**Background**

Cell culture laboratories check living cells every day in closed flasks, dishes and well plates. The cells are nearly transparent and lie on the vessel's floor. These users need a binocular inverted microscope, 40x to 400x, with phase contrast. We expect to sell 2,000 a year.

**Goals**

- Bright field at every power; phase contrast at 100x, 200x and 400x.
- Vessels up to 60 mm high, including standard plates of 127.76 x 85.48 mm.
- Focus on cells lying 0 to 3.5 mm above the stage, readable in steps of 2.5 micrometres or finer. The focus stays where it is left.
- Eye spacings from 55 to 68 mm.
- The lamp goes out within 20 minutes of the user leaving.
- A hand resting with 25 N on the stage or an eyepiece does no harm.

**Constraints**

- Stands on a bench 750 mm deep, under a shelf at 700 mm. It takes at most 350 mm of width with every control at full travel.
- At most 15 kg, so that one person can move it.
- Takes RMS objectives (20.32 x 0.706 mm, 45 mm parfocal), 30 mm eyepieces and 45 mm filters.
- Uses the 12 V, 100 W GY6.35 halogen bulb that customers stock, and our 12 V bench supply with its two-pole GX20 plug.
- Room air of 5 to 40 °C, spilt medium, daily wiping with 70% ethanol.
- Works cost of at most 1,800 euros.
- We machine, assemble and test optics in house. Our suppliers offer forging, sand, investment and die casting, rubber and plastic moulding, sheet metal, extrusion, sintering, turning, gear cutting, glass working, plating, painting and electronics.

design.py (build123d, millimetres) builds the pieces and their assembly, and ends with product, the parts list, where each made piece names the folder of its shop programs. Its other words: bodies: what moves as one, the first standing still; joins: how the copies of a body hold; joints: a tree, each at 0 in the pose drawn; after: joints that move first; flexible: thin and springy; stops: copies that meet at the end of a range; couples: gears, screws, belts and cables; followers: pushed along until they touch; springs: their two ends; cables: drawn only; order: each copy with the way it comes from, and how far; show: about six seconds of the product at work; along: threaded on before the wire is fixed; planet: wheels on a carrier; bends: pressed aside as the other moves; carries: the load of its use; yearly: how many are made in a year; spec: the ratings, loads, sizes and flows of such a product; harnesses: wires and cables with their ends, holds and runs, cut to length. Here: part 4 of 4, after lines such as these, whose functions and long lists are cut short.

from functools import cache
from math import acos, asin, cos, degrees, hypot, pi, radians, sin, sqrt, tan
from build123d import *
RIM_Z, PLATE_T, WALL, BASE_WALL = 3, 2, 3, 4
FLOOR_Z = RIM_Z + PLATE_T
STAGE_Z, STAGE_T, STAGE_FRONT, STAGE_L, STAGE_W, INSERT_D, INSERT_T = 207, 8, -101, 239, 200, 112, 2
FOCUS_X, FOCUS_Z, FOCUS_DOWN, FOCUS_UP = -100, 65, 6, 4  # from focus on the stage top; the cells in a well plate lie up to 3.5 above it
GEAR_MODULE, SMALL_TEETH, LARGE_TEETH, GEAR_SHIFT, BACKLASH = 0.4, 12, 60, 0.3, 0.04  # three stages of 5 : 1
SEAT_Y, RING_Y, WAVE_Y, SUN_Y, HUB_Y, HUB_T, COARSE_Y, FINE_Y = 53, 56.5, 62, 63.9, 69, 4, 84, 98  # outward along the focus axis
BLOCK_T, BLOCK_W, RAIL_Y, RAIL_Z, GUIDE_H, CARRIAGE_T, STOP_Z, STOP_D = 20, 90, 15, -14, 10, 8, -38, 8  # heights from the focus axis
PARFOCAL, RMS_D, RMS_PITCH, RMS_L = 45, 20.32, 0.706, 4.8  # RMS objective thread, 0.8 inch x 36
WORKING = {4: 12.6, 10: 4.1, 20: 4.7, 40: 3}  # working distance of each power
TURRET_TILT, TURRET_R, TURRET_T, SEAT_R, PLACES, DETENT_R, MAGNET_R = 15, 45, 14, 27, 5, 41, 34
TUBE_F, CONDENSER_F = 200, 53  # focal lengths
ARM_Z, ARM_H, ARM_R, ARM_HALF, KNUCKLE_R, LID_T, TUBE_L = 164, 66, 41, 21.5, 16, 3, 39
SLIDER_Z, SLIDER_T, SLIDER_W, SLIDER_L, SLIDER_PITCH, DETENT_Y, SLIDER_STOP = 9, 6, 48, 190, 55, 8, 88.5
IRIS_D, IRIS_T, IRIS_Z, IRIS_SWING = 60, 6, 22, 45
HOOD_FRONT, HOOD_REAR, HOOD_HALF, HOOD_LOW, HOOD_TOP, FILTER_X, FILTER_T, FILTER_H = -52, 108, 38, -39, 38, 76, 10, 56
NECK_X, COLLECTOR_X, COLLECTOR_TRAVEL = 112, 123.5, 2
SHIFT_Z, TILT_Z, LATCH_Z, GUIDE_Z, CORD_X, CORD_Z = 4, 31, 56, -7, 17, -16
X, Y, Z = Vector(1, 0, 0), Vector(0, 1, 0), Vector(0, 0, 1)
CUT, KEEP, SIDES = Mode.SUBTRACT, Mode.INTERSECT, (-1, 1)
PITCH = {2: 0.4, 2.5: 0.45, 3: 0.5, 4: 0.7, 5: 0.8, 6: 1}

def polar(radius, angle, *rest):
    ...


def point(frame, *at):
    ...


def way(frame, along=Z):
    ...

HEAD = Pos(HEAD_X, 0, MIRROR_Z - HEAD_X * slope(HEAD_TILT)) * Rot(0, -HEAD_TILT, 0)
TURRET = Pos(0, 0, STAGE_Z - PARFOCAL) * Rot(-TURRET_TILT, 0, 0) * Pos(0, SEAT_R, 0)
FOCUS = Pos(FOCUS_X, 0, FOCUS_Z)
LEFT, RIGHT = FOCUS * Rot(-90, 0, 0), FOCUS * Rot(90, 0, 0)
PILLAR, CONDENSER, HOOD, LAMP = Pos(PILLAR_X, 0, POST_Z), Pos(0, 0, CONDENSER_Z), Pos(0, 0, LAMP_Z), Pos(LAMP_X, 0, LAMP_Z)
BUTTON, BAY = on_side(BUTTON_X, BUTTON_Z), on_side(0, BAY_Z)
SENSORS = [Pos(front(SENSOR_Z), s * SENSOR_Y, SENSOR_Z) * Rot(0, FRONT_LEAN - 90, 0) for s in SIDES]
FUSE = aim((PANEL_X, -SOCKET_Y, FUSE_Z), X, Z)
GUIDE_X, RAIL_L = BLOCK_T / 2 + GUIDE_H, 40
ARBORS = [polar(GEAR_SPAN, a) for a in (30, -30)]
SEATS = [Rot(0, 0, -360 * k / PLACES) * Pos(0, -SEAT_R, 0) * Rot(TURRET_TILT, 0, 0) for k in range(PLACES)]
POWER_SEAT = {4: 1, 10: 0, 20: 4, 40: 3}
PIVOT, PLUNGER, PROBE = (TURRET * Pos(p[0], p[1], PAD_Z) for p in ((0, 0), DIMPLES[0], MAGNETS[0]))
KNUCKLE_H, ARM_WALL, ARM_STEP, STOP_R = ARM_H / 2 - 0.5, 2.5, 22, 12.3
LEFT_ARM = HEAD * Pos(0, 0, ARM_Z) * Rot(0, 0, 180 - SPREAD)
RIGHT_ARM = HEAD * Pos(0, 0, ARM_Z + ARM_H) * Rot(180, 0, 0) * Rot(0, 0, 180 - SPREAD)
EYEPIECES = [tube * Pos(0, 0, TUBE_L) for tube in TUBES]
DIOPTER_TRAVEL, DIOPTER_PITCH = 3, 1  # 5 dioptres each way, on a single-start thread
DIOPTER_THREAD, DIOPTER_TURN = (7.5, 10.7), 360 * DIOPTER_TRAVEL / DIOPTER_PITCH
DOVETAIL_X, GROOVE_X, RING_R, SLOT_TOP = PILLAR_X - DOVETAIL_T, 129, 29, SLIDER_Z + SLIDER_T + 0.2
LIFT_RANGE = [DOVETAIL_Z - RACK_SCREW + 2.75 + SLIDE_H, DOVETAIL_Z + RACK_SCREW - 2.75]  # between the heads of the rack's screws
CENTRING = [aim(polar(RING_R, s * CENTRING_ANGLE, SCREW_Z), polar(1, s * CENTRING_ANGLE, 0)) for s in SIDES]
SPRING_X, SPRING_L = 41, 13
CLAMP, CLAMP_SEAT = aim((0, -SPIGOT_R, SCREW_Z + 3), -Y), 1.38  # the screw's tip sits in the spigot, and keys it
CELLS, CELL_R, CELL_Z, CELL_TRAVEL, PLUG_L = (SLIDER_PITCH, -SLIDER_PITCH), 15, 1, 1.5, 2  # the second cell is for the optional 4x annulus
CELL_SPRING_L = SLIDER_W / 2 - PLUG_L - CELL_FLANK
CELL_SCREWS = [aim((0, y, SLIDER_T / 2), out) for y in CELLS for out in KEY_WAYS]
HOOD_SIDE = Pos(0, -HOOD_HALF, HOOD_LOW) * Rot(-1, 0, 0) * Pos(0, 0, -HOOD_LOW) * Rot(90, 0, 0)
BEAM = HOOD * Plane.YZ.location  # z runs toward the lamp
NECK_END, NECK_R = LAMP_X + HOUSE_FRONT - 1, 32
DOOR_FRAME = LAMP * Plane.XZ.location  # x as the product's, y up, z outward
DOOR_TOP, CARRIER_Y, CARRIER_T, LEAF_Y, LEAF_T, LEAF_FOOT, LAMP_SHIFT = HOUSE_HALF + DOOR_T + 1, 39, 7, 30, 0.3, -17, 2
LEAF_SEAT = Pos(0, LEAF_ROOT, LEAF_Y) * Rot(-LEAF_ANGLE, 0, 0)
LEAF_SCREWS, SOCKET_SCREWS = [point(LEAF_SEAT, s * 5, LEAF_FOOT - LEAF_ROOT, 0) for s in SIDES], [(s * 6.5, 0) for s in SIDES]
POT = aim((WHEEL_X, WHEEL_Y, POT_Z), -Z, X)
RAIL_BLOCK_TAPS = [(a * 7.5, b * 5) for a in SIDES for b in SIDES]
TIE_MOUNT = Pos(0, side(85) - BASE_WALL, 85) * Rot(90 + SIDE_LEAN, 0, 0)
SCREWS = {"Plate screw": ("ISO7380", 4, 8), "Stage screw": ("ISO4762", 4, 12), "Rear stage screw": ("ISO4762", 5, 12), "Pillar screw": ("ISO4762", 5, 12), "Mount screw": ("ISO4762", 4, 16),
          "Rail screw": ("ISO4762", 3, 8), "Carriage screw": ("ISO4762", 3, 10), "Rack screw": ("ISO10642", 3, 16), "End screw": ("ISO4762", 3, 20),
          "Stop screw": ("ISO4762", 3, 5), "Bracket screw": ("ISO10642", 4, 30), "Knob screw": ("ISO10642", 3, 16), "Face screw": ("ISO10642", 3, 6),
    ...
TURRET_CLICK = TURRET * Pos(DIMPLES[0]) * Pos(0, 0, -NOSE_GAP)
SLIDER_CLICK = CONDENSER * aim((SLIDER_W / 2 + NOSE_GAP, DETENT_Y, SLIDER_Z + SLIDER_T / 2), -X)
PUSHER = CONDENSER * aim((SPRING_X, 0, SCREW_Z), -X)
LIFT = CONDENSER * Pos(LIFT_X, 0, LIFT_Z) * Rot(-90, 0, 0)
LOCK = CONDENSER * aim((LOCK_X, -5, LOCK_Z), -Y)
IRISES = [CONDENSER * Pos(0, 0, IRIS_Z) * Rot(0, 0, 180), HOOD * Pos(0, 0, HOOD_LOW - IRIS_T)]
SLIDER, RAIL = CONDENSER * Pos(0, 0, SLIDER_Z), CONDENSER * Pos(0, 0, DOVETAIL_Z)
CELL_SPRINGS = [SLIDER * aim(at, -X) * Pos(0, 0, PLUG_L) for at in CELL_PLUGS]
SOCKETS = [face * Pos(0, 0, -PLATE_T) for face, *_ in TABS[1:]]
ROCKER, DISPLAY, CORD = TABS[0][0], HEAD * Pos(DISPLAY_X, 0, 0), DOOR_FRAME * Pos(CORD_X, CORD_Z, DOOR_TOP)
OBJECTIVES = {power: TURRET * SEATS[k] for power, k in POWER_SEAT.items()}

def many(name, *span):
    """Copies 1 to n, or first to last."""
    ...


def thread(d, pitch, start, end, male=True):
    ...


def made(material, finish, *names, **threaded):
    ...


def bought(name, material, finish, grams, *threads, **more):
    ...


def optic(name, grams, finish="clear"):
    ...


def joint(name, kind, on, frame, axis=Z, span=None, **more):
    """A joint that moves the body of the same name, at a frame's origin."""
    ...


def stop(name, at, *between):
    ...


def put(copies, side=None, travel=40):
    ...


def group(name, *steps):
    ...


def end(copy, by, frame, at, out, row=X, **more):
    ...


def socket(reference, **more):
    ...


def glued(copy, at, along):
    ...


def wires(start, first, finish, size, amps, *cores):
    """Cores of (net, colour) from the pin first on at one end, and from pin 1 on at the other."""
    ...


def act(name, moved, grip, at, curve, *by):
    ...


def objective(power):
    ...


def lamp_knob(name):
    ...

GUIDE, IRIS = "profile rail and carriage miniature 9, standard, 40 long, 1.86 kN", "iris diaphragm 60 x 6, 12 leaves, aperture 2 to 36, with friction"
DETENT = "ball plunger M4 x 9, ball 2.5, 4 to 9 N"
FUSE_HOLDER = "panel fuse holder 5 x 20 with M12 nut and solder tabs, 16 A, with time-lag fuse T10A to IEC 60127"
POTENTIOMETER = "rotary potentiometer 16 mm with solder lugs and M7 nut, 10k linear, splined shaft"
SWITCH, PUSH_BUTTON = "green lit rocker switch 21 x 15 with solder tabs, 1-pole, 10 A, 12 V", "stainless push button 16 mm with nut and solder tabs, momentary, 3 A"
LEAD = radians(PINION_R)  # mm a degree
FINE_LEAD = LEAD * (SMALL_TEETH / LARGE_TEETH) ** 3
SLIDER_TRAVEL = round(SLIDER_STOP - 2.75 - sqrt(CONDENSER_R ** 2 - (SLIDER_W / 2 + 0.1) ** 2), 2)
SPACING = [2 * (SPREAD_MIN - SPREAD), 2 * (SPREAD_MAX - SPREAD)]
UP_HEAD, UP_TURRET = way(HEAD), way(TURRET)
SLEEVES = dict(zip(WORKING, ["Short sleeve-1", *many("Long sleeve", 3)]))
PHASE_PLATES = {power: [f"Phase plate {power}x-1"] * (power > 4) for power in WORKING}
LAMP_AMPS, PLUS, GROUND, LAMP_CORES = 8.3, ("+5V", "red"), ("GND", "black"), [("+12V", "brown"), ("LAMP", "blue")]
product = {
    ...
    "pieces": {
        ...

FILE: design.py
        **made("ABS", "#333336 plastic", "Side cover", "Coarse knob", "Fine knob", "Fine dial", "Lift knob", "Thumbwheel", "Filter slider"),
        **made("ABS", "#f2f0ea plastic", "Arch cover"),
        **made("borosilicate glass 3.3", "clear", "Phase plate 10x", "Phase plate 20x", "Phase plate 40x", "Annulus"),
        **made("borosilicate glass 3.3", "frosted glass", "Filter"),
        **made("spring steel", "bright steel", "Centring spring", "Annulus spring"),
        **made("FR4", "green", "Control board"),
        "Lamp leaf": {"folder": "lamp_leaf", "material": "stainless spring steel 301", "finish": "stainless steel", "flexible": True},
        **{name: {"bought": f"{standard} M{m}x{length}"} for name, (standard, m, length) in SCREWS.items()},
        **{name: {"bought": part} for name, part in {"Foot": "FOOT 14x3", "Stop pin": "ISO2338 8x35", "Spacing pin": "ISO2338 3x10", "Magnet": "MAGNET 3x2", "E-clip": "DIN6799 4", "Turret nut": "ISO4032 M6",
                                                     "Nut": "ISO4032 M3", "Neck pin": "ISO2338 3x10", "Stand washer": "ISO7089 M4", "Standoff": "STANDOFF M3x8", "Bearing inner ring": "BEARING 6800", "Bearing outer ring": "BEARING 6800"}.items()},
        "Guide rail": bought(GUIDE, "bearing steel", "ground steel", 15),
        "Guide block": bought(GUIDE, "bearing steel", "ground steel", 16, *[thread(3, 0.5, (GUIDE_H, y, z), (GUIDE_H - 3, y, z), False) for y, z in RAIL_BLOCK_TAPS]),
        "Wave washer": bought("wave spring washer 17 x 24 x 0.4, for 17 mm shaft, 90 N", "spring steel", "bright steel", 0.7, flexible=True),
        "Fine wave washer": bought("wave spring washer 7 x 11 x 0.1, 5 N", "spring steel", "bright steel", 0.05, flexible=True),
        "Lift wave washer": bought("wave spring washer 6.8 x 13 x 0.3, for 1/4 inch shaft, 90 N", "spring steel", "bright steel", 0.2, flexible=True),
        "Relay wave washer": bought("wave spring washer 30 x 36.5 x 0.6, for 30 mm shaft, 150 N", "spring steel", "bright steel", 1.5, flexible=True),
        "Hinge wave washer": bought("wave spring washer 17 x 21.5 x 0.6, for 17 mm shaft, 150 N", "spring steel", "bright steel", 0.6, flexible=True),
        "Thrust washer": bought("nylon thrust washer 30 x 36 x 1", "PA6", "black plastic", 0.3),
        "Gib screw": bought("socket set screw M4 x 10 with acetal pad", "stainless steel 304", "blackened steel", 0.7, thread(4, 0.7, 1, 10)),
        "Neck screw": bought("socket set screw M4 x 10 with cone point", "stainless steel 304", "blackened steel", 0.7, thread(4, 0.7, 1.5, 10)),
        "Filter clip": bought("round wire spring clip for a 45 mm bore, wire 1.2", "spring steel", "bright steel", 1.2, flexible=True),
        **{name: bought(DETENT, "mild steel", "blackened steel", 0.7, thread(4, 0.7, -9, 0)) for name in ("Turret detent", "Slider detent")},
        **{name: bought(DETENT, "hardened steel", "hardened steel", 0.06) for name in ("Turret ball", "Slider ball")},
        "Iris housing": bought(IRIS, "aluminium", "black paint", 20),
        "Iris ring": bought(IRIS, "aluminium", "black paint", 10, thread(2.5, 0.45, (IRIS_D / 2, 0, 2), (IRIS_D / 2 - 5, 0, 2), False)),
        **{f"Lens group {power}x": optic(f"cemented plan achromat lens group 15 mm, f {TUBE_F / power:g} mm, NA {aperture}", 8) for power, aperture in zip(WORKING, (0.1, 0.25, 0.3, 0.5))},
        "Tube lens": optic(f"coated achromatic tube lens 25 x 5.7, f {TUBE_F} mm", 8),
        "Relay lens": optic("coated achromatic relay lens 25 x 8.7, f 75 mm", 11),
        "Relay field lens": optic("singlet lens 30 mm, plano-convex, f 150 mm, glass", 5),
        "Eyepiece field lens": optic("singlet lens 25 mm, plano-convex, f 100 mm, glass", 3.5),
        "Eye lens": optic("cemented triplet lens 25 mm, f 25 mm, coated 400-700 nm", 16),
        "Condenser lens": optic(f"aspheric condenser lens 50 mm, f {CONDENSER_F} mm, glass", 40),
        "Field lens": optic("singlet lens 50 mm, plano-convex, f 100 mm, glass", 26),
        "Collector lens": optic("aspheric collector lens 40 mm, f 35 mm, heat-resistant glass", 22),
        "Heat filter": optic("heat-absorbing filter 40 x 3, toughened KG1 glass", 9.5),
        "Dust window": optic("plane optical window 30 x 2, coated 400-700 nm", 3.5),
        "Base mirror": optic("front surface mirror 28 x 26 x 3", 5, "chrome"),
        "Hood mirror": optic("front surface mirror 60 x 44 x 3", 20, "chrome"),
        "Reflector": optic("concave mirror 40 mm, radius 82 mm", 10, "chrome"),
        "Splitter prism": optic("lateral displacement beam splitter prism 18 mm, offset 41 mm, 50:50", 44),
        "Compensator": optic("polished glass cube 18 mm, coated", 15),
        "Rhomboid prism": optic("rhomboid prism 18 mm, offset 41 mm", 37),
        "Bulb": bought("quartz halogen bulb 12 V 100 W, GY6.35", "quartz glass", "clear", 3),
        "Lamp holder": bought("ceramic lamp holder GY6.35, 24 V 10 A, 350 C", "steatite", "white", 6, *[thread(2, 0.4, (x, y, LEAF_Y - LEAF_T), (x, y, 21.5), False) for x, y in SOCKET_SCREWS]),
        "Cord bush": bought("strain relief bushing, hole 11.1, round cord 6", "PA6", "black plastic", 1),
        "Potentiometer": bought(POTENTIOMETER, "zinc steel", "zinc steel", 6.5, thread(7, 0.75, 1, 7)),
        "Potentiometer shaft": bought(POTENTIOMETER, "aluminium", "aluminium", 1.6),
        "Potentiometer nut": bought(POTENTIOMETER, "nickel brass", "nickel", 0.8, thread(7, 0.75, 0, 2.5, False)),
        "Switch housing": bought(SWITCH, "pa66", "black plastic", 3.2),
        "Switch rocker": bought(SWITCH, "pc", "#3a9a8a plastic", 1.1),
        "Button body": bought(PUSH_BUTTON, "stainless steel 304", "stainless steel", 13.7, thread(16, 1, 0, -15)),
        "Button": bought(PUSH_BUTTON, "stainless steel 304", "stainless steel", 2.3),
        "Button nut": bought(PUSH_BUTTON, "nickel brass", "nickel", 2.4, thread(16, 1, 0, 3, False)),
        "Infrared emitter": bought("infrared LED 5 mm with built-in resistor, flat top, 940 nm, 5 V 15 mA", "epoxy", "black plastic", 0.3),
        "Infrared sensor": bought("phototransistor 5 mm, flat top, 940 nm", "epoxy", "black plastic", 0.3),
        "Level display": bought("LED bar display module 42 x 8, serial, 5 V 0.1 W, with leads", "PC", "#cfdcdc plastic", 3),
        "Tie mount": bought("self-adhesive cable tie mount 12 x 12", "PA66", "white", 0.3),
        "Hall probe": bought("linear Hall sensor probe 5 x 14, 5 V, with leads", "PBT", "black plastic", 1),
        "Supply socket": bought("GX20 panel socket for rear mounting, 2 pins, 250 V, 10 A", "zinc alloy", "nickel", 19, thread(20, 1, 0, 13)),
        "Lamp outlet": bought("GX20 panel socket for rear mounting, reversed, 2 female contacts, 250 V, 10 A", "zinc alloy", "nickel", 19, thread(20, 1, 0, 13)),
        "Socket nut": bought("panel nut M20 x 1", "brass", "nickel", 2.4, thread(20, 1, 0, 2, False)),
        "Fuse holder": bought(FUSE_HOLDER, "PBT", "black plastic", 7, thread(12, 1, 0, -10)),
        "Fuse holder nut": bought(FUSE_HOLDER, "PBT", "black plastic", 0.5, thread(12, 1, 0, 3, False)),
        "Lamp plug": bought("GX aviation plug GX20-2, reversed, 2 pins, 250 V, 10 A", "zinc alloy", "nickel", 40, thread(20, 1, 4.5, 13, False)),
    },
    "bodies": {
        "frame": [],
        "coarse": ["Focus pinion-1", *many("Knob hub", 2), *many("Coarse knob", 2), *many("Knob screw", 6), *many("Fine wave washer", 2)],
        "torque": ["Torque ring-1"],
        "fine": ["Fine shaft-1", "Fine pinion-1", "Fine knob-1", "Fine dial-1", *many("Set screw", 2)],
        "first gear": ["First arbor-1", "Gear wheel-1"],
        "second gear": ["Second arbor-1", "Gear wheel-2"],
        "focus": ["Carriage-1", "Focus rack-1", "Nosepiece bracket-1", "Turret pivot-1", "Turret screw-1", "Turret nut-1", "Turret detent-1", "Hall probe-1", *many("Guide block", 2),
                  *many("Carriage screw", 8), *many("Rack screw", 2), *many("Bracket screw", 2), *many("Bearing inner ring", 2)],
        "turret": ["Turret-1", "Detent ring-1", "Turret plug-1", *many("Bearing outer ring", 2), *many("Magnet", PLACES)],
        **{f"objective {power}x": [f"Objective {power}x-1", f"Lens group {power}x-1", SLEEVES[power], *PHASE_PLATES[power]] for power in WORKING},
        "turret click": ["Turret ball-1"],
        "eye height": ["Left arm-1", "Rear lid-1", "Relay mount-1", "Relay lens-1", "Splitter prism-1", "Compensator-1", "Spacing pin-1", "Hinge bush-1", "Tube plate-1", "Eyepiece tube-1",
                       "Relay nut-1", "Hinge wave washer-1", "Hinge washer-1", *many("Spindle screw", 4), *many("Rear lid screw", 4), *many("Lid screw", 2)],
        "eye spacing": ["Right arm-1", "Front lid-1", "Rhomboid prism-1", "Eyepiece tube-2", *many("Lid screw", 3, 4)],
        **{f"eyepiece {k}": [f"Eyepiece barrel-{k}", f"Eyepiece field lens-{k}", f"Diopter screw-{k}"] for k in (1, 2)},
        **{f"diopter {k}": [f"Diopter ring-{k}", f"Eye lens-{k}"] for k in (1, 2)},
        "condenser": ["Condenser slide-1", "Condenser arm-1", "Lift bush-1", "Lift wave washer-1", "Centring spring-1", "Spring screw-1", *many("Arm screw", 4), *many("Gib screw", 4)],
        "lift": ["Lift pinion-1", "Lift collar-1", "Lift knob-1"],
        "lock": ["Lock screw-1"],
        **{f"centring screw {k}": [f"Condenser screw-{k}"] for k in (1, 2)},
        "centring": ["Centring ring-1"],
        "condenser clamp": ["Condenser screw-3"],
        "condenser unit": ["Condenser body-1", "Condenser cap-1", "Condenser barrel-1", "Condenser lens-1", "Iris housing-1", "Slider detent-1", *many("Body screw", 2)],
        "aperture": ["Iris ring-1", "Iris lever-1"],
        "slider": ["Phase slider-1", "Annulus cell-2", *many("Annulus screw", 3, 4), *many("Stop screw", 2), *many("Annulus spring", 2), *many("Spring plug", 2)],
        **{f"annulus screw {k}": [f"Annulus screw-{k}"] for k in (1, 2)},
        "annulus": ["Annulus cell-1", "Annulus-1"],
        "slider click": ["Slider ball-1"],
        "field": ["Iris ring-2", "Field ring-1", "Field ring screw-1"],
        "filter": ["Filter slider-1", "Filter-1", "Filter clip-1"],
        "collector": ["Collector cell-1", "Collector lens-1", "Collector ring-1"],
        "collector clamp": ["Collector screw-1", "Collector knob-1"],
        "shift knob": ["Shift screw-1", "Shift knob-1", "E-clip-1"],
        "lamp shift": ["Lamp carrier-1", *many("Leaf screw", 2)],
        "tilt knob": ["Tilt screw-1", "Tilt knob-1"],
        "lamp tilt": ["Lamp leaf-1", "Lamp holder-1", "Bulb-1", *many("Leaf screw", 3, 4)],
        "dimmer": ["Potentiometer shaft-1", "Thumbwheel-1"],
        "rocker": ["Switch rocker-1"],
        "button": ["Button-1"],
    },
    "joins": [
        *[[foot, "Bottom plate-1", "glue"] for foot in many("Foot", 4)], *[[post, "Bottom plate-1", "press"] for post in many("Standoff", 4)],
        *[[magnet, "Turret-1", "glue"] for magnet in many("Magnet", PLACES)],
        *[[copy, f"Objective {power}x-1", "glue"] for power in WORKING for copy in (SLEEVES[power], f"Lens group {power}x-1")],
        *[[plate, f"Lens group {power}x-1", "glue"] for power in WORKING for plate in PHASE_PLATES[power]],
        *[join for k in (1, 2) for join in ([f"Knob hub-{k}", "Focus pinion-1", "press"], [f"Bearing outer ring-{k}", "Turret-1", "glue"],
                                            [f"Eyepiece field lens-{k}", f"Eyepiece barrel-{k}", "glue"], [f"Eye lens-{k}", f"Diopter ring-{k}", "glue"])],
        *[[copy, "Base-1", "glue"] for copy in ("Infrared emitter-1", "Infrared sensor-1", "Level display-1")],
        ["Hall probe-1", "Nosepiece bracket-1", "glue"], ["Tie mount-1", "Base-1", "glue"], ["Stage insert-1", "Stage-1", "rests"],
        ["Side cover-1", "Base-1", "snap"], ["Arch cover-1", "Base-1", "rests"], ["Switch housing-1", "Bottom plate-1", "snap"], ["Cord bush-1", "Lamp door-1", "snap"],
        ["Stop pin-1", "Focus block-1", "press"], ["Gear wheel-1", "First arbor-1", "press"], ["Gear wheel-2", "Second arbor-1", "press"], ["Fine shaft-1", "Fine pinion-1", "press"],
        ["Spacing pin-1", "Left arm-1", "press"], ["Eyepiece tube-1", "Tube plate-1", "glue"], ["Eyepiece tube-2", "Front lid-1", "glue"], ["Lift pinion-1", "Lift knob-1", "press"],
        ["Potentiometer shaft-1", "Thumbwheel-1", "press"], ["Bulb-1", "Lamp holder-1", "press"],  # the bulb is held by spring contacts and pulls out
        ["Base mirror-1", "Mirror stand-1", "glue"], ["Tube lens-1", "Mirror stand-1", "glue"], ["Relay lens-1", "Relay mount-1", "glue"], ["Splitter prism-1", "Rear lid-1", "glue"],
        ["Rhomboid prism-1", "Front lid-1", "glue"], ["Condenser lens-1", "Condenser barrel-1", "glue"], ["Annulus-1", "Annulus cell-1", "glue"], ["Hood mirror-1", "Hood-1", "glue"],
        ["Field lens-1", "Hood floor-1", "glue"], ["Filter clip-1", "Filter slider-1", "clamp"], ["Reflector-1", "Lamphouse back-1", "glue"],  # silicone for 250 C
        ["Iris housing-1", "Condenser cap-1", "glue"], ["Iris housing-2", "Hood floor-1", "glue"], ["Filter plate-1", "Hood-1", "glue"], ["Filter cover-1", "Filter plate-1", "glue"],
        ["Relay field lens-1", "Base-1", "glue"], ["Compensator-1", "Splitter prism-1", "glue"], ["Dust window-1", "Base-1", "glue"], ["Detent ring-1", "Turret-1", "glue"],
        ["Lift collar-1", "Lift pinion-1", "press"], ["Neck pin-1", "Lamp neck-1", "press"], *[[plug, "Phase slider-1", "press"] for plug in many("Spring plug", 2)],
        *[[f"{name} knob-1", f"{name} screw-1", "overmould"] for name in ("Collector", "Shift", "Tilt")],
        # Thread locker, on threads that are set once or that carry a friction torque
        *[[f"{piece}-1", f"{seat}-1", "glue"] for piece, seat in (
            ("Relay nut", "Relay mount"), ("Hinge bush", "Left arm"), ("Lift bush", "Condenser slide"),
            ("Turret nut", "Turret screw"), ("Turret detent", "Nosepiece bracket"), ("Slider detent", "Condenser body"), ("Spring screw", "Condenser arm"))],
        *[[screw, "Condenser slide-1", "glue"] for screw in many("Gib screw", 4)], *[[f"Diopter screw-{k}", f"Eyepiece barrel-{k}", "glue"] for k in (1, 2)],
    ],
    "joints": [
        # The coarse knobs carry the gear train, which the fine knobs walk round the sun gear; the torque ring holds that gear by friction.
        joint("coarse", "hinge", "frame", FOCUS, -Y),
        joint("fine", "hinge", "coarse", FOCUS, -Y, [travel / FINE_LEAD for travel in (-FOCUS_DOWN, FOCUS_UP)], holds_by=["Fine wave washer-1", "Fine dial-1"]),
        joint("torque", "screw", "frame", LEFT * Pos(0, 0, RING_Y), Z, [-100, 100], pitch=0.75, holds_by=["Wave washer-1", "Torque ring-1"]),  # about 0.1 to 0.3 N m at the coarse knobs
        *[joint(name, "hinge", "coarse", LEFT * Pos(*at, HUB_Y), -Z) for name, at in zip(("first gear", "second gear"), ARBORS)],
        joint("focus", "slide", "frame", FOCUS * Pos(GUIDE_X, 0, RAIL_Z), Z, [-FOCUS_DOWN, FOCUS_UP]),
        joint("turret", "hinge", "focus", TURRET, holds_by=["Turret ball-1", "Detent ring-1"]),
        *[joint(f"objective {power}x", "screw", "turret", place, Z, [0, round(360 * RMS_L / RMS_PITCH)], pitch=RMS_PITCH, comes_out=True, after={"turret": 360 * POWER_SEAT[power] / PLACES})
          for power, place in OBJECTIVES.items()],
        joint("turret click", "slide", "focus", TURRET_CLICK, -Z, [-0.27, 0.53]),
        joint("eye height", "hinge", "frame", LEFT_ARM, holds_by=["Relay wave washer-1", "Relay nut-1"]),
        joint("eye spacing", "hinge", "eye height", LEFT_ARM * Pos(0, 0, KNUCKLE_H), Z, SPACING, holds_by=["Hinge wave washer-1", "Right arm-1"]),
        *[joint(f"eyepiece {k}", "slide", arm, EYEPIECES[k - 1], Z, [0, 30], loose=True) for k, arm in ((1, "eye height"), (2, "eye spacing"))],
        *[joint(f"diopter {k}", "screw", f"eyepiece {k}", EYEPIECES[k - 1], Z, [-DIOPTER_TURN, DIOPTER_TURN], pitch=DIOPTER_PITCH) for k in (1, 2)],
        joint("condenser", "slide", "frame", RAIL * Pos(DOVETAIL_X, 0, 0), Z, LIFT_RANGE, holds_by=["Lock screw-1", "Lift rack-1"]),
        joint("lock", "screw", "condenser", LOCK, Z, [0, 360], pitch=PITCH[4]),
        joint("lift", "hinge", "condenser", LIFT, Z, [travel / LEAD for travel in LIFT_RANGE], after={"lock": 180}, holds_by=["Lift wave washer-1", "Lift collar-1"]),
        *[joint(f"centring screw {k}", "screw", "condenser", CONDENSER * CENTRING[k - 1], Z, [-360, 360], pitch=PITCH[4]) for k in (1, 2)],
        joint("centring", "slide", "condenser", CONDENSER, X, [-1.6, 1.6]),  # the two screws shift it in y as well
        joint("condenser clamp", "screw", "centring", CONDENSER * CLAMP, Z, [0, 1080], pitch=PITCH[4]),
        joint("condenser unit", "slide", "centring", CONDENSER, -X, [0, 70], comes_out=True, after={"condenser clamp": 1080}, holds_by=["Condenser screw-3", "Condenser body-1"]),
        joint("aperture", "hinge", "condenser unit", IRISES[0], Z, [-IRIS_SWING, IRIS_SWING], holds_by=["Iris housing-1", "Iris ring-1"]),
        joint("slider", "slide", "condenser unit", SLIDER, Y, [-SLIDER_TRAVEL, SLIDER_TRAVEL], holds_by=["Slider ball-1", "Phase slider-1"]),
        joint("slider click", "slide", "condenser unit", SLIDER_CLICK, -Z, [-0.21, 0.59]),
        *[joint(f"annulus screw {k}", "screw", "slider", SLIDER * CELL_SCREWS[k - 1] * Pos(0, 0, 20), Z, [-720, 720], pitch=PITCH[3]) for k in (1, 2)],
        joint("annulus", "slide", "slider", SLIDER * Pos(0, CELLS[0], CELL_Z), X, [-CELL_TRAVEL, CELL_TRAVEL]),  # the two screws shift it in y as well
        joint("field", "hinge", "frame", IRISES[1], Z, [-IRIS_SWING, IRIS_SWING], holds_by=["Iris housing-2", "Iris ring-2"]),
        joint("filter", "slide", "frame", HOOD * Pos(FILTER_X, 0, 0), -Y, [0, 80], comes_out=True),
        joint("collector", "slide", "frame", BEAM * Pos(0, 0, COLLECTOR_X), Z, [-COLLECTOR_TRAVEL, COLLECTOR_TRAVEL], after={"collector clamp": 180}, holds_by=["Collector knob-1", "Lamp neck-1"]),
        joint("collector clamp", "screw", "collector", HOOD * Pos(COLLECTOR_X, -NECK_R, 0), -Y, [0, 360], pitch=PITCH[4]),
        joint("shift knob", "hinge", "frame", DOOR_FRAME * Pos(0, SHIFT_Z, DOOR_TOP), Z, [s * 360 * LAMP_SHIFT / PITCH[5] for s in SIDES]),
        joint("lamp shift", "slide", "frame", DOOR_FRAME * Pos(0, GUIDE_Z, CARRIER_Y), Z, [-LAMP_SHIFT, LAMP_SHIFT]),
        joint("tilt knob", "screw", "lamp shift", DOOR_FRAME * Pos(0, TILT_Z, CARRIER_Y), Z, [-1080, 1080], pitch=PITCH[4]),
        joint("lamp tilt", "hinge", "lamp shift", DOOR_FRAME * Pos(0, LEAF_FOOT + 4, LEAF_Y), X, [-5, 5], flexes="Lamp leaf-1"),
        joint("dimmer", "hinge", "frame", POT, Z, [-150, 150]),
        joint("rocker", "hinge", "frame", ROCKER * Pos(0, 0, 1), Y, [0, 20]),
        joint("button", "slide", "frame", BUTTON, -Z, [0, 2.5]),
    ],
    "stops": [
        *[stop("focus", at, "Carriage-1", "Stop pin-1") for at in (-FOCUS_DOWN, FOCUS_UP)],
        *[stop("eye spacing", at, "Right arm-1", "Spacing pin-1") for at in SPACING],
        *[stop(f"diopter {k}", s * DIOPTER_TURN, f"Diopter ring-{k}", f"{piece}-{k}") for k in (1, 2) for s, piece in zip(SIDES, ("Eyepiece barrel", "Diopter screw"))],
        *[stop("condenser", at, "Condenser slide-1", screw) for at, screw in zip(LIFT_RANGE, many("End screw", 2))],
        *[stop("slider", -s * SLIDER_TRAVEL, screw, "Condenser body-1") for s, screw in zip(SIDES, many("Stop screw", 2))],
        *[stop("aperture", s * IRIS_SWING, "Iris lever-1", "Condenser cap-1") for s in SIDES],
        *[stop("collector", s * COLLECTOR_TRAVEL, "Collector screw-1", "Lamp neck-1") for s in SIDES],
        stop("lamp shift", -LAMP_SHIFT, "Lamp carrier-1", "Guide screw-1"), stop("lamp shift", LAMP_SHIFT, "Lamp carrier-1", "Lamp door-1"),
    ],
    "couples": [
        {"follows": "first gear", "drive": "fine", "ratio": -SMALL_TEETH / LARGE_TEETH, "between": ["Gear wheel-1", "Fine pinion-1"]},
        {"follows": "second gear", "drive": "first gear", "ratio": -SMALL_TEETH / LARGE_TEETH, "between": ["Gear wheel-2", "First arbor-1"]},
        {"follows": "coarse", "drive": "second gear", "ratio": SMALL_TEETH / LARGE_TEETH, "between": ["Sun gear-1", "Second arbor-1"], "planet": True},
        {"follows": "focus", "drive": "coarse", "ratio": LEAD, "between": ["Focus rack-1", "Focus pinion-1"]},
        {"follows": "condenser", "drive": "lift", "ratio": LEAD, "between": ["Lift rack-1", "Lift pinion-1"]},
        {"follows": "lamp shift", "drive": "shift knob", "ratio": -PITCH[5] / 360, "between": ["Lamp carrier-1", "Shift screw-1"]},
    ],
    "followers": [
        {"joint": "turret click", "between": ["Turret ball-1", "Detent ring-1"], "toward": -1},
        {"joint": "slider click", "between": ["Slider ball-1", "Phase slider-1", *many("Spring plug", 2)], "toward": -1},
        {"joint": "annulus", "between": ["Annulus cell-1", *many("Annulus screw", 2)], "toward": -1},
        {"joint": "centring", "between": ["Centring ring-1", "Condenser screw-1", "Condenser screw-2"], "toward": -1},
        {"joint": "lamp tilt", "between": ["Lamp leaf-1", "Tilt screw-1"], "toward": 1},
    ],
    "bends": [["Wave washer-1", "Torque ring-1"]],
    "carries": [{"on": ["Stage-1"], "newtons": 30}],
    "springs": [{"copy": "Centring spring-1", "from": ["condenser", PUSHER.position], "to": ["centring", point(PUSHER, 0, 0, SPRING_L)]},
                {"copy": "Annulus spring-1", "from": ["slider", CELL_SPRINGS[0].position], "to": ["annulus", point(CELL_SPRINGS[0], 0, 0, CELL_SPRING_L)]}],
    "harnesses": [  # fed from an outside 12 V supply
        {"name": "Supply", "after": "Chassis screw-1",
         "ends": {"inlet": end("Supply socket-1", "solder", SOCKETS[0], (0, 0, -13.5), -Z, Y, pitch=11), "switch": end("Switch housing-1", "solder", ROCKER, (0, -2.4, -17), -Y, pitch=7), "board": socket("J1"),
                  "fuse": end("Fuse holder-1", "solder", FUSE, (0, 0, -29), -Z, Y, pitch=6)},
         "holds": {"fork": {"at": (72, -38, 34), "along": -X}},
         "runs": [["inlet", 58, "fork"], ["fuse", 48, "fork"], ["fork", 50, "switch"], ["switch", 90, (78, -50, 14), "board"]],
         "wires": [["SUPPLY", "inlet.2", "fuse.1", "AWG16 red", LAMP_AMPS], ["FUSED", "fuse.2", "switch.2", "AWG16 red", LAMP_AMPS], ["+12V", "switch.3", "board.2", "AWG16 orange", LAMP_AMPS],
                   ["GND", "inlet.1", "switch.1", "AWG16 black", LAMP_AMPS], ["GND", "switch.1", "board.1", "AWG16 black", LAMP_AMPS]]},
        {"name": "Outlet", "after": "Chassis screw-1",
         "ends": {"board": socket("J2"), "outlet": end("Lamp outlet-1", "solder", SOCKETS[1], (0, 0, -13.5), -Z, Y, pitch=11)},
         "runs": [["board", 40, "outlet"]], "wires": wires("board", 1, "outlet", "AWG16", LAMP_AMPS, *LAMP_CORES)},
        {"name": "Dimmer", "after": "Chassis screw-1",
         "ends": {"board": socket("J5"), "pot": end("Potentiometer-1", "solder", POT, (0, -17.5, -4), -Y, pitch=5)},
         "holds": {"rear": glued("Bottom plate-1", (5, 30, FLOOR_Z + 1.2), -X), "front": glued("Bottom plate-1", (-95, 35, FLOOR_Z + 1.2), -X)},
         "runs": [["board", 65, (38, 27, 30), "rear", 102, "front", 75, "pot"]], "wires": wires("board", 1, "pot", "AWG26", 0.001, PLUS, ("LEVEL", "yellow"), GROUND)},
        {"name": "Front panel", "after": "Level display-1",
         "ends": {"board": socket("J3"), "button": end("Button body-1", "solder", BUTTON, (0, 0, -33), -Z, pitch=8), "display": end("Level display-1", "lead", DISPLAY, (0, 0, -7), -Z, Y, pitch=2.5),
                  **{name: end(f"Infrared {name}-1", "solder", frame, (0, 0, -WALL - 2), -Z, pitch=2.5) for name, frame in zip(("emitter", "sensor"), SENSORS)}},
         "holds": {"rear": glued("Base-1", (-15, 49, 40), -X), "front": glued("Base-1", (-105, 49, 40), -X), "fork": {"at": (-140, 28, 55), "along": -Y}},
         "runs": [{"via": ["board", 135, (45, 30, 70), "rear", 95, (-55, 41, 40), "front", 50, "fork"], "cover": "ties"}, *[["fork", 65, name] for name in ("button", "emitter", "sensor", "display")]],
         "wires": [*wires("board", 1, "button", "AWG26", 0.001, ("AUTO", "green"), GROUND), *wires("board", 3, "emitter", "AWG26", 0.02, PLUS, ("IR_LED", "grey")),
                   *wires("board", 5, "sensor", "AWG26", 0.001, ("IR_SENSE", "violet"), GROUND), *wires("board", 7, "display", "AWG26", 0.02, PLUS, ("DATA", "white"), GROUND)]},
        {"name": "Turret code", "after": "@nosepiece",
         "ends": {"board": socket("J4"), "probe": end("Hall probe-1", "lead", PROBE, (0, 0, -14), -Z, pitch=1)},
         "holds": {"wall": {"tie": "Tie mount-1", "at": point(TIE_MOUNT, 0, 0, 4.8), "along": -X}},
         "runs": [["board", 150, (52, 20, 70), "wall", 75, "probe"]], "wires": wires("board", 1, "probe", "AWG28 flex", 0.006, PLUS, ("HALL", "blue"), GROUND)},
        {"name": "Lamp cord", "after": "Lamp plug-1",
         "ends": {"holder": end("Lamp holder-1", "lead", DOOR_FRAME, (9, 0, 25), X, Y, pitch=3), "jacket": {"by": "strip", "at": point(CORD, 0, 0, -10), "along": way(CORD)},
                  "plug": end("Lamp outlet-1", "M17 2", SOCKETS[1], (0, 0, 46), Z, drawn="Lamp plug-1", fitted_in_place=True)},
         "holds": {"bush": {"by": "Cord bush-1", "at": CORD.position, "along": way(CORD)}},
         "runs": [["holder", 38, "jacket"], ["jacket", 10, "bush", 605, (190, -88, 412), (166, -70, 338), (203, -70, 260), (183, -35, 205), (186, -32, 143), (197, -20, 77), (230, 25, 28), "plug"]],
         "wires": wires("jacket", 1, "holder", "1 mm2 PTFE", LAMP_AMPS, *LAMP_CORES),
         "cables": [{"kind": "2x1.0 black silicone cable", "d": 6, "from": "jacket", "to": "plug", "cores": [[net, str(k), str(k), colour, LAMP_AMPS] for k, (net, colour) in enumerate(LAMP_CORES, 1)]}]},
    ],
    "order": [
        put("Base-1"), put("Tie mount-1", way(TIE_MOUNT), 15), put("Dust window-1", Z),
        put(["Button body-1", "Button-1"], way(BUTTON)), put("Button nut-1", -way(BUTTON)),
        put(["Infrared emitter-1", "Infrared sensor-1"], -way(SENSORS[0]), 15), put("Level display-1", UP_HEAD),
        put("Head mount-1", UP_HEAD), put(many("Mount screw", 3), UP_HEAD), put("Relay field lens-1", UP_HEAD), put("Arch cover-1", Z),
        put("Stage-1", Z), put(many("Stage screw", 2), -Z), put(many("Rear stage screw", 2), -Z),
        group("pillar", put("Pillar-1"), put("Pillar back-1", X), put(many("Cover screw", 3), X),
              put("Dovetail-1", -X), put(many("Dovetail screw", 2), -X), put("Lift rack-1", -X), put("End screw-2", -X),
              group("carrier", put("Condenser arm-1"), put("Centring ring-1", Z), *[put(f"Condenser screw-{k}", way(place)) for k, place in enumerate(CENTRING, 1)],
                    put("Centring spring-1", X, 25), put("Spring screw-1", X, 20),
                    group("slide", put("Condenser slide-1"), put(many("Gib screw", 4), -X)), put("@slide", X), put(many("Arm screw", 4), X)),
              put("@carrier", -Z, 160), put("End screw-1", -X),
              put("Lift pinion-1", Y, 60), put("Lift bush-1", Y), put("Lift wave washer-1", Y), put("Lift collar-1", Y), put("Lift knob-1", Y), put("Lock screw-1", -Y)),
        put("@pillar", Z), put(many("Pillar screw", 4), -Z),
        group("guide", put("Focus block-1"), put("Stop pin-1", X), put(many("Guide rail", 2), X), put(many("Rail screw", 4), X), put(many("Guide block", 2), Z),
              put("Focus rack-1", X), put("Carriage-1", X), put(many("Carriage screw", 8), X), put(many("Rack screw", 2), X)),
        put("@guide", -Z, 130), put(many("Block screw", 4), -Z),
        group("mirror", put("Mirror stand-1"), put("Base mirror-1", Y), put("Tube lens-1", Z, 50)), put("@mirror", -Z, 110), put(many("Stand washer", 3), -Z), put(many("Stand screw", 3), -Z),
        group("sleeve", put("Focus sleeve-1"), *[put(copy, -Y, 140) for copy in ("Sun gear-1", "Keyed washer-1", "Wave washer-1", "Torque ring-1")]),
        put("@sleeve", Y, 140), put("Focus collar-1", -Y), put(many("Sleeve screw", 2), -Z),
        group("gear train", put("Knob hub-1"), put("Focus pinion-1", -Y), put("Second arbor-1", -Y), put("First arbor-1", Y), put("Gear wheel-2", Y), put("Gear wheel-1", Y)),
        put("@gear train", Y, 150), put("Knob hub-2", -Y),
        group("fine shaft", put("Fine shaft-1"), put("Fine pinion-1", Y)), put("@fine shaft", Y, 190),
        put("Coarse knob-1", Y), put(many("Knob screw", 3), Y), put("Coarse knob-2", -Y), put(many("Knob screw", 4, 6), -Y),
        put("Fine wave washer-1", Y), put("Fine dial-1", Y), put("Set screw-1", -X), put("Fine wave washer-2", -Y), put("Fine knob-1", -Y), put("Set screw-2", way(RIGHT, polar(1, 160, 0))),
        group("nosepiece", put("Nosepiece bracket-1"), put(["Turret detent-1", "Turret ball-1"], -UP_TURRET), put("Hall probe-1", UP_TURRET), put("Turret pivot-1", UP_TURRET),
              group("turret", put("Turret-1"), put("Detent ring-1", -UP_TURRET), put(many("Magnet", PLACES), -UP_TURRET), *[put([f"Bearing inner ring-{k}", f"Bearing outer ring-{k}"], UP_TURRET) for k in (1, 2)],
                    put("Turret plug-1", way(TURRET * SEATS[2])), *[step for power in (4, 20, 40) for step in objective(power)]),
              put("@turret", UP_TURRET), put("Turret screw-1", UP_TURRET, 70), put("Turret nut-1", -UP_TURRET)),
        put("@nosepiece", Y, 150), put(many("Bracket screw", 2), Z, 32), *objective(10), put("Side cover-1", way(BAY)), put("Stage insert-1", Z),
        group("chassis",
              put("Bottom plate-1"), put(many("Standoff", 4), -Z), put(many("Foot", 4), -Z),
              group("dimmer", put("Dimmer bracket-1"), put(["Potentiometer-1", "Potentiometer shaft-1"], Z), put("Potentiometer nut-1", -Z), put("Thumbwheel-1", -Z)),
              put("@dimmer", Z), put(many("Chassis screw", 5, 6), -Z), put(many("Nut", 2, 3), Z),
              put(["Switch housing-1", "Switch rocker-1"], -Y), put(["Supply socket-1", "Lamp outlet-1"], -X, 20), put(many("Socket nut", 2), X), put("Fuse holder-1", X), put("Fuse holder nut-1", -X),
              put("Control board-1", Z), put(many("Chassis screw", 4), Z)),
        put("@chassis", -Z, 130), put(many("Plate screw", 6), -Z),
        group("condenser", put("Condenser body-1"),
              group("slider", put("Phase slider-1"), put(many("Annulus cell", 2), Z), put("Annulus-1", Z), *[put(f"Annulus screw-{k}", way(place)) for k, place in enumerate(CELL_SCREWS, 1)],
                    put(many("Stop screw", 2), -X), put(many("Annulus spring", 2), X), put(many("Spring plug", 2), X)),
              put("@slider", Z), put(["Slider detent-1", "Slider ball-1"], X),
              group("cap", put("Condenser cap-1"), put(["Iris housing-1", "Iris ring-1"], -Z), put("Iris lever-1", -X)), put("@cap", Z), put(many("Body screw", 2), -Z),
              group("barrel", put("Condenser barrel-1"), put("Condenser lens-1", -Z)), put("@barrel", -Z, 20)),
        put("@condenser", -X, 80), put("Condenser screw-3", -Y),
        group("hood", put("Hood-1"), put("Hood mirror-1", -Z, 70), put("Filter plate-1", -Y), put("Filter cover-1", -Y), put("Trim screw-1", way(HOOD_SIDE, Y)),
              group("floor", put("Hood floor-1"), put("Field lens-1", Z), put(["Iris housing-2", "Iris ring-2"], -Z), put("Field ring-1", -Z), put("Field ring screw-1", X)),
              put("@floor", -Z), put(many("Cover screw", 4, 6), -Z),
              group("mount", put("Lamp mount-1"), put("Heat filter-1", -X)), put("@mount", X), put(many("Flange screw", 3), X)),
        put("Lamp bridge-1", Z), put(many("Bridge screw", 4), Z), put("Filter guide-1", Z), put(many("Channel screw", 2), Z), put("@hood", Z), put(many("Hood screw", 4), -Z),
        group("filter", put("Filter slider-1"), put("Filter-1", -X), put("Filter clip-1", -X)), put("@filter", -Y, 90),
        group("lamphouse", put("Lamphouse-1"), put("Lamp neck-1", -X), put(many("Lamphouse screw", 3), X), put("Neck pin-1", -X),
              group("collector", put("Collector cell-1"), put("Collector lens-1", X), put("Collector ring-1", X)), put("@collector", -X), *lamp_knob("Collector"),
              put("Light baffle-1", Y, 110), put("Lamphouse screw-4", -Y), put("Nut-1", Y, 110), put(many("Tie rod", 2), Y, 110), put("Lamphouse side-1", Y), put(many("Lamphouse screw", 5, 6), Y),
              group("back", put("Lamphouse back-1"), put("Reflector-1", -X)), put("@back", X), put(many("Back screw", 2), X),
              put(many("Trim screw", 2, 3), Z), put(many("Trim screw", 4, 5), -Z)),
        put("@lamphouse", X), put("Neck screw-1", Z),
        group("door", put("Lamp door-1"), put("Cord bush-1", -Y), *lamp_knob("Shift"), put("E-clip-1", -X), put("Lamp carrier-1", Y), put("Guide screw-1", Y),
              group("holder", put("Lamp leaf-1"), put("Lamp holder-1", Y), put(many("Leaf screw", 3, 4), -Y)),
              put("@holder", Y), put(many("Leaf screw", 2), -way(DOOR_FRAME * LEAF_SEAT)), *lamp_knob("Tilt"), put("Bulb-1", Y)),
        put("@door", -Y, 80), put("Door screw-1", -Y), put("Lamp plug-1", X),
        group("head", put("Head-1"), put("Head plate-1", UP_HEAD), put(many("Face screw", 2), UP_HEAD), put("Thrust washer-1", UP_HEAD),
              group("arms", put("Left arm-1"), *[put(copy, UP_HEAD, 80) for copy in ("Spacing pin-1", "Hinge washer-1", "Right arm-1", "Hinge wave washer-1", "Hinge bush-1")],
                    group("rear lid", put("Relay mount-1"), put("Relay lens-1", -UP_HEAD), put("Rear lid-1", UP_HEAD), put(many("Spindle screw", 4), UP_HEAD),
                          put("Splitter prism-1", UP_HEAD), put("Compensator-1", UP_HEAD)), put("@rear lid", -UP_HEAD), put(many("Rear lid screw", 4), -UP_HEAD),
                    group("front lid", put("Front lid-1"), put("Eyepiece tube-2", UP_HEAD), put("Rhomboid prism-1", -UP_HEAD)), put("@front lid", UP_HEAD),
                    group("left tube", put("Tube plate-1"), put("Eyepiece tube-1", UP_HEAD)), put("@left tube", UP_HEAD), put(many("Lid screw", 4), UP_HEAD)),
              put("@arms", UP_HEAD), put("Relay wave washer-1", -UP_HEAD, 150), put("Relay nut-1", -UP_HEAD, 150)),
        put("@head", UP_HEAD), put(many("Head thumbscrew", 2), UP_HEAD), put("Head screw-1", Y),
        *[step for k in (1, 2) for step in (
            group(f"eyepiece {k}", put(f"Eyepiece barrel-{k}"), put(f"Eyepiece field lens-{k}", UP_HEAD),
                  group(f"eye lens {k}", put(f"Diopter ring-{k}"), put(f"Eye lens-{k}", -UP_HEAD)), put(f"@eye lens {k}", UP_HEAD), put(f"Diopter screw-{k}", way(HEAD, X))),
            put(f"@eyepiece {k}", UP_HEAD))],
    ],

    "show": [
        {"move": {"rocker": 20}, "seconds": 0.3}, {"light": True, "seconds": 0.3}, {"move": {"dimmer": 100, "eye height": -11, "eye spacing": 22}, "seconds": 0.9},
        {"move": {"fine": -9720}, "seconds": 1}, {"move": {"turret": -144, "slider": -SLIDER_PITCH}, "seconds": 1.4}, {"move": {"fine": 0}, "seconds": 1},
        {"move": {"fine": 360, "aperture": 35}, "seconds": 1.2},
    ],
    "spec": {
        "size": [630, STAGE_W, 595], "grams": 13200, "volts": 12, "watts": 100, "meets": ["water", "ethanol"], "range_c": [5, 40],
        "mates": [["Turret-1", "RMS nosepiece"], ["Objective 10x-1", "RMS objective"]],
        "loads": [{"joint": "fine", "newton_metres": 0.004}],  # the most that the gears pass on before the sun gear slips
        "work": [{"drive": "fine", "by": "finger", "out": "focus", "travel": FOCUS_DOWN + FOCUS_UP, "newtons": 10}],
        "acts": [
            act("key press", "rocker", "Switch rocker-1", point(ROCKER, 6, 0, 5.2), [[0, 0], [8, 4], [12, -1], [20, 0]], "snap spring of the bought switch"),
            {"act": "lift", "mate": "dish 90", "hold": "Stage-1", "at": [0, 0, STAGE_Z], "from": 0, "to": 30, "curve": [[0, 0], [1, 0.35], [30, 0.35]], "source": "worked"},
            act("set the brightness", "dimmer", "Thumbwheel-1", point(POT, 0, 19.6, 12), [[0, 0], [3, 8], [150, 7]], "grease"),
            act("set the eye spacing", "eye spacing", "Right arm-1", point(RIGHT_ARM, ARM_R, -ARM_HALF, 20), [[0, 0], [1, 10], [22, 9]], ["Hinge wave washer-1", "Right arm-1"], "grease"),
            act("knob detent", "turret", "Turret-1", point(TURRET, 0, -TURRET_R, -9), [[0, 0], [1, 280], [3, 40], [69, 40], [71, -150], [72, 0]], "spring of the bought ball plunger"),
            act("focus coarsely", "coarse", "Coarse knob-2", point(RIGHT, 0, 31.5, 74), [[0, 0], [-2, 200], [-80, 175]], ["Wave washer-1", "Keyed washer-1"], "grease"),
            act("focus finely", "fine", "Fine knob-1", point(RIGHT, 0, 20, 94), [[0, 0], [5, 9], [360, 8]], ["Fine wave washer-1", "Fine dial-1"], ["Fine wave washer-2", "Fine knob-1"], "grease"),
            act("set the diopter", "diopter 1", "Diopter ring-1", point(EYEPIECES[0], 19, 0, 24), [[0, 0], [5, 25], [180, 20]], "grease"),
            act("push in the annulus", "slider", "Phase slider-1", point(SLIDER, 0, SLIDER_L / 2, SLIDER_T / 2), [[0, 0], [-0.2, 9], [-1.2, 2.5], [-54, 2.5], [-54.8, -3], [-SLIDER_PITCH, 0]], "spring of the bought ball plunger"),
            act("focus the condenser", "lift", "Lift knob-1", point(LIFT, -21.7, 0, 33), [[0, 0], [3, 190], [180, 170]], ["Lift wave washer-1", "Lift collar-1"], "grease"),
            act("set the aperture", "aperture", "Iris lever-1", point(IRISES[0], 50, 0, 2), [[0, 0], [1, 0.6], [IRIS_SWING, 0.5]], "leaves of the bought iris"),
            act("set the field stop", "field", "Field ring-1", point(IRISES[1], -33.5, 0, 0), [[0, 0], [1, 30], [IRIS_SWING, 25]], "leaves of the bought iris"),
        ],
    },
}
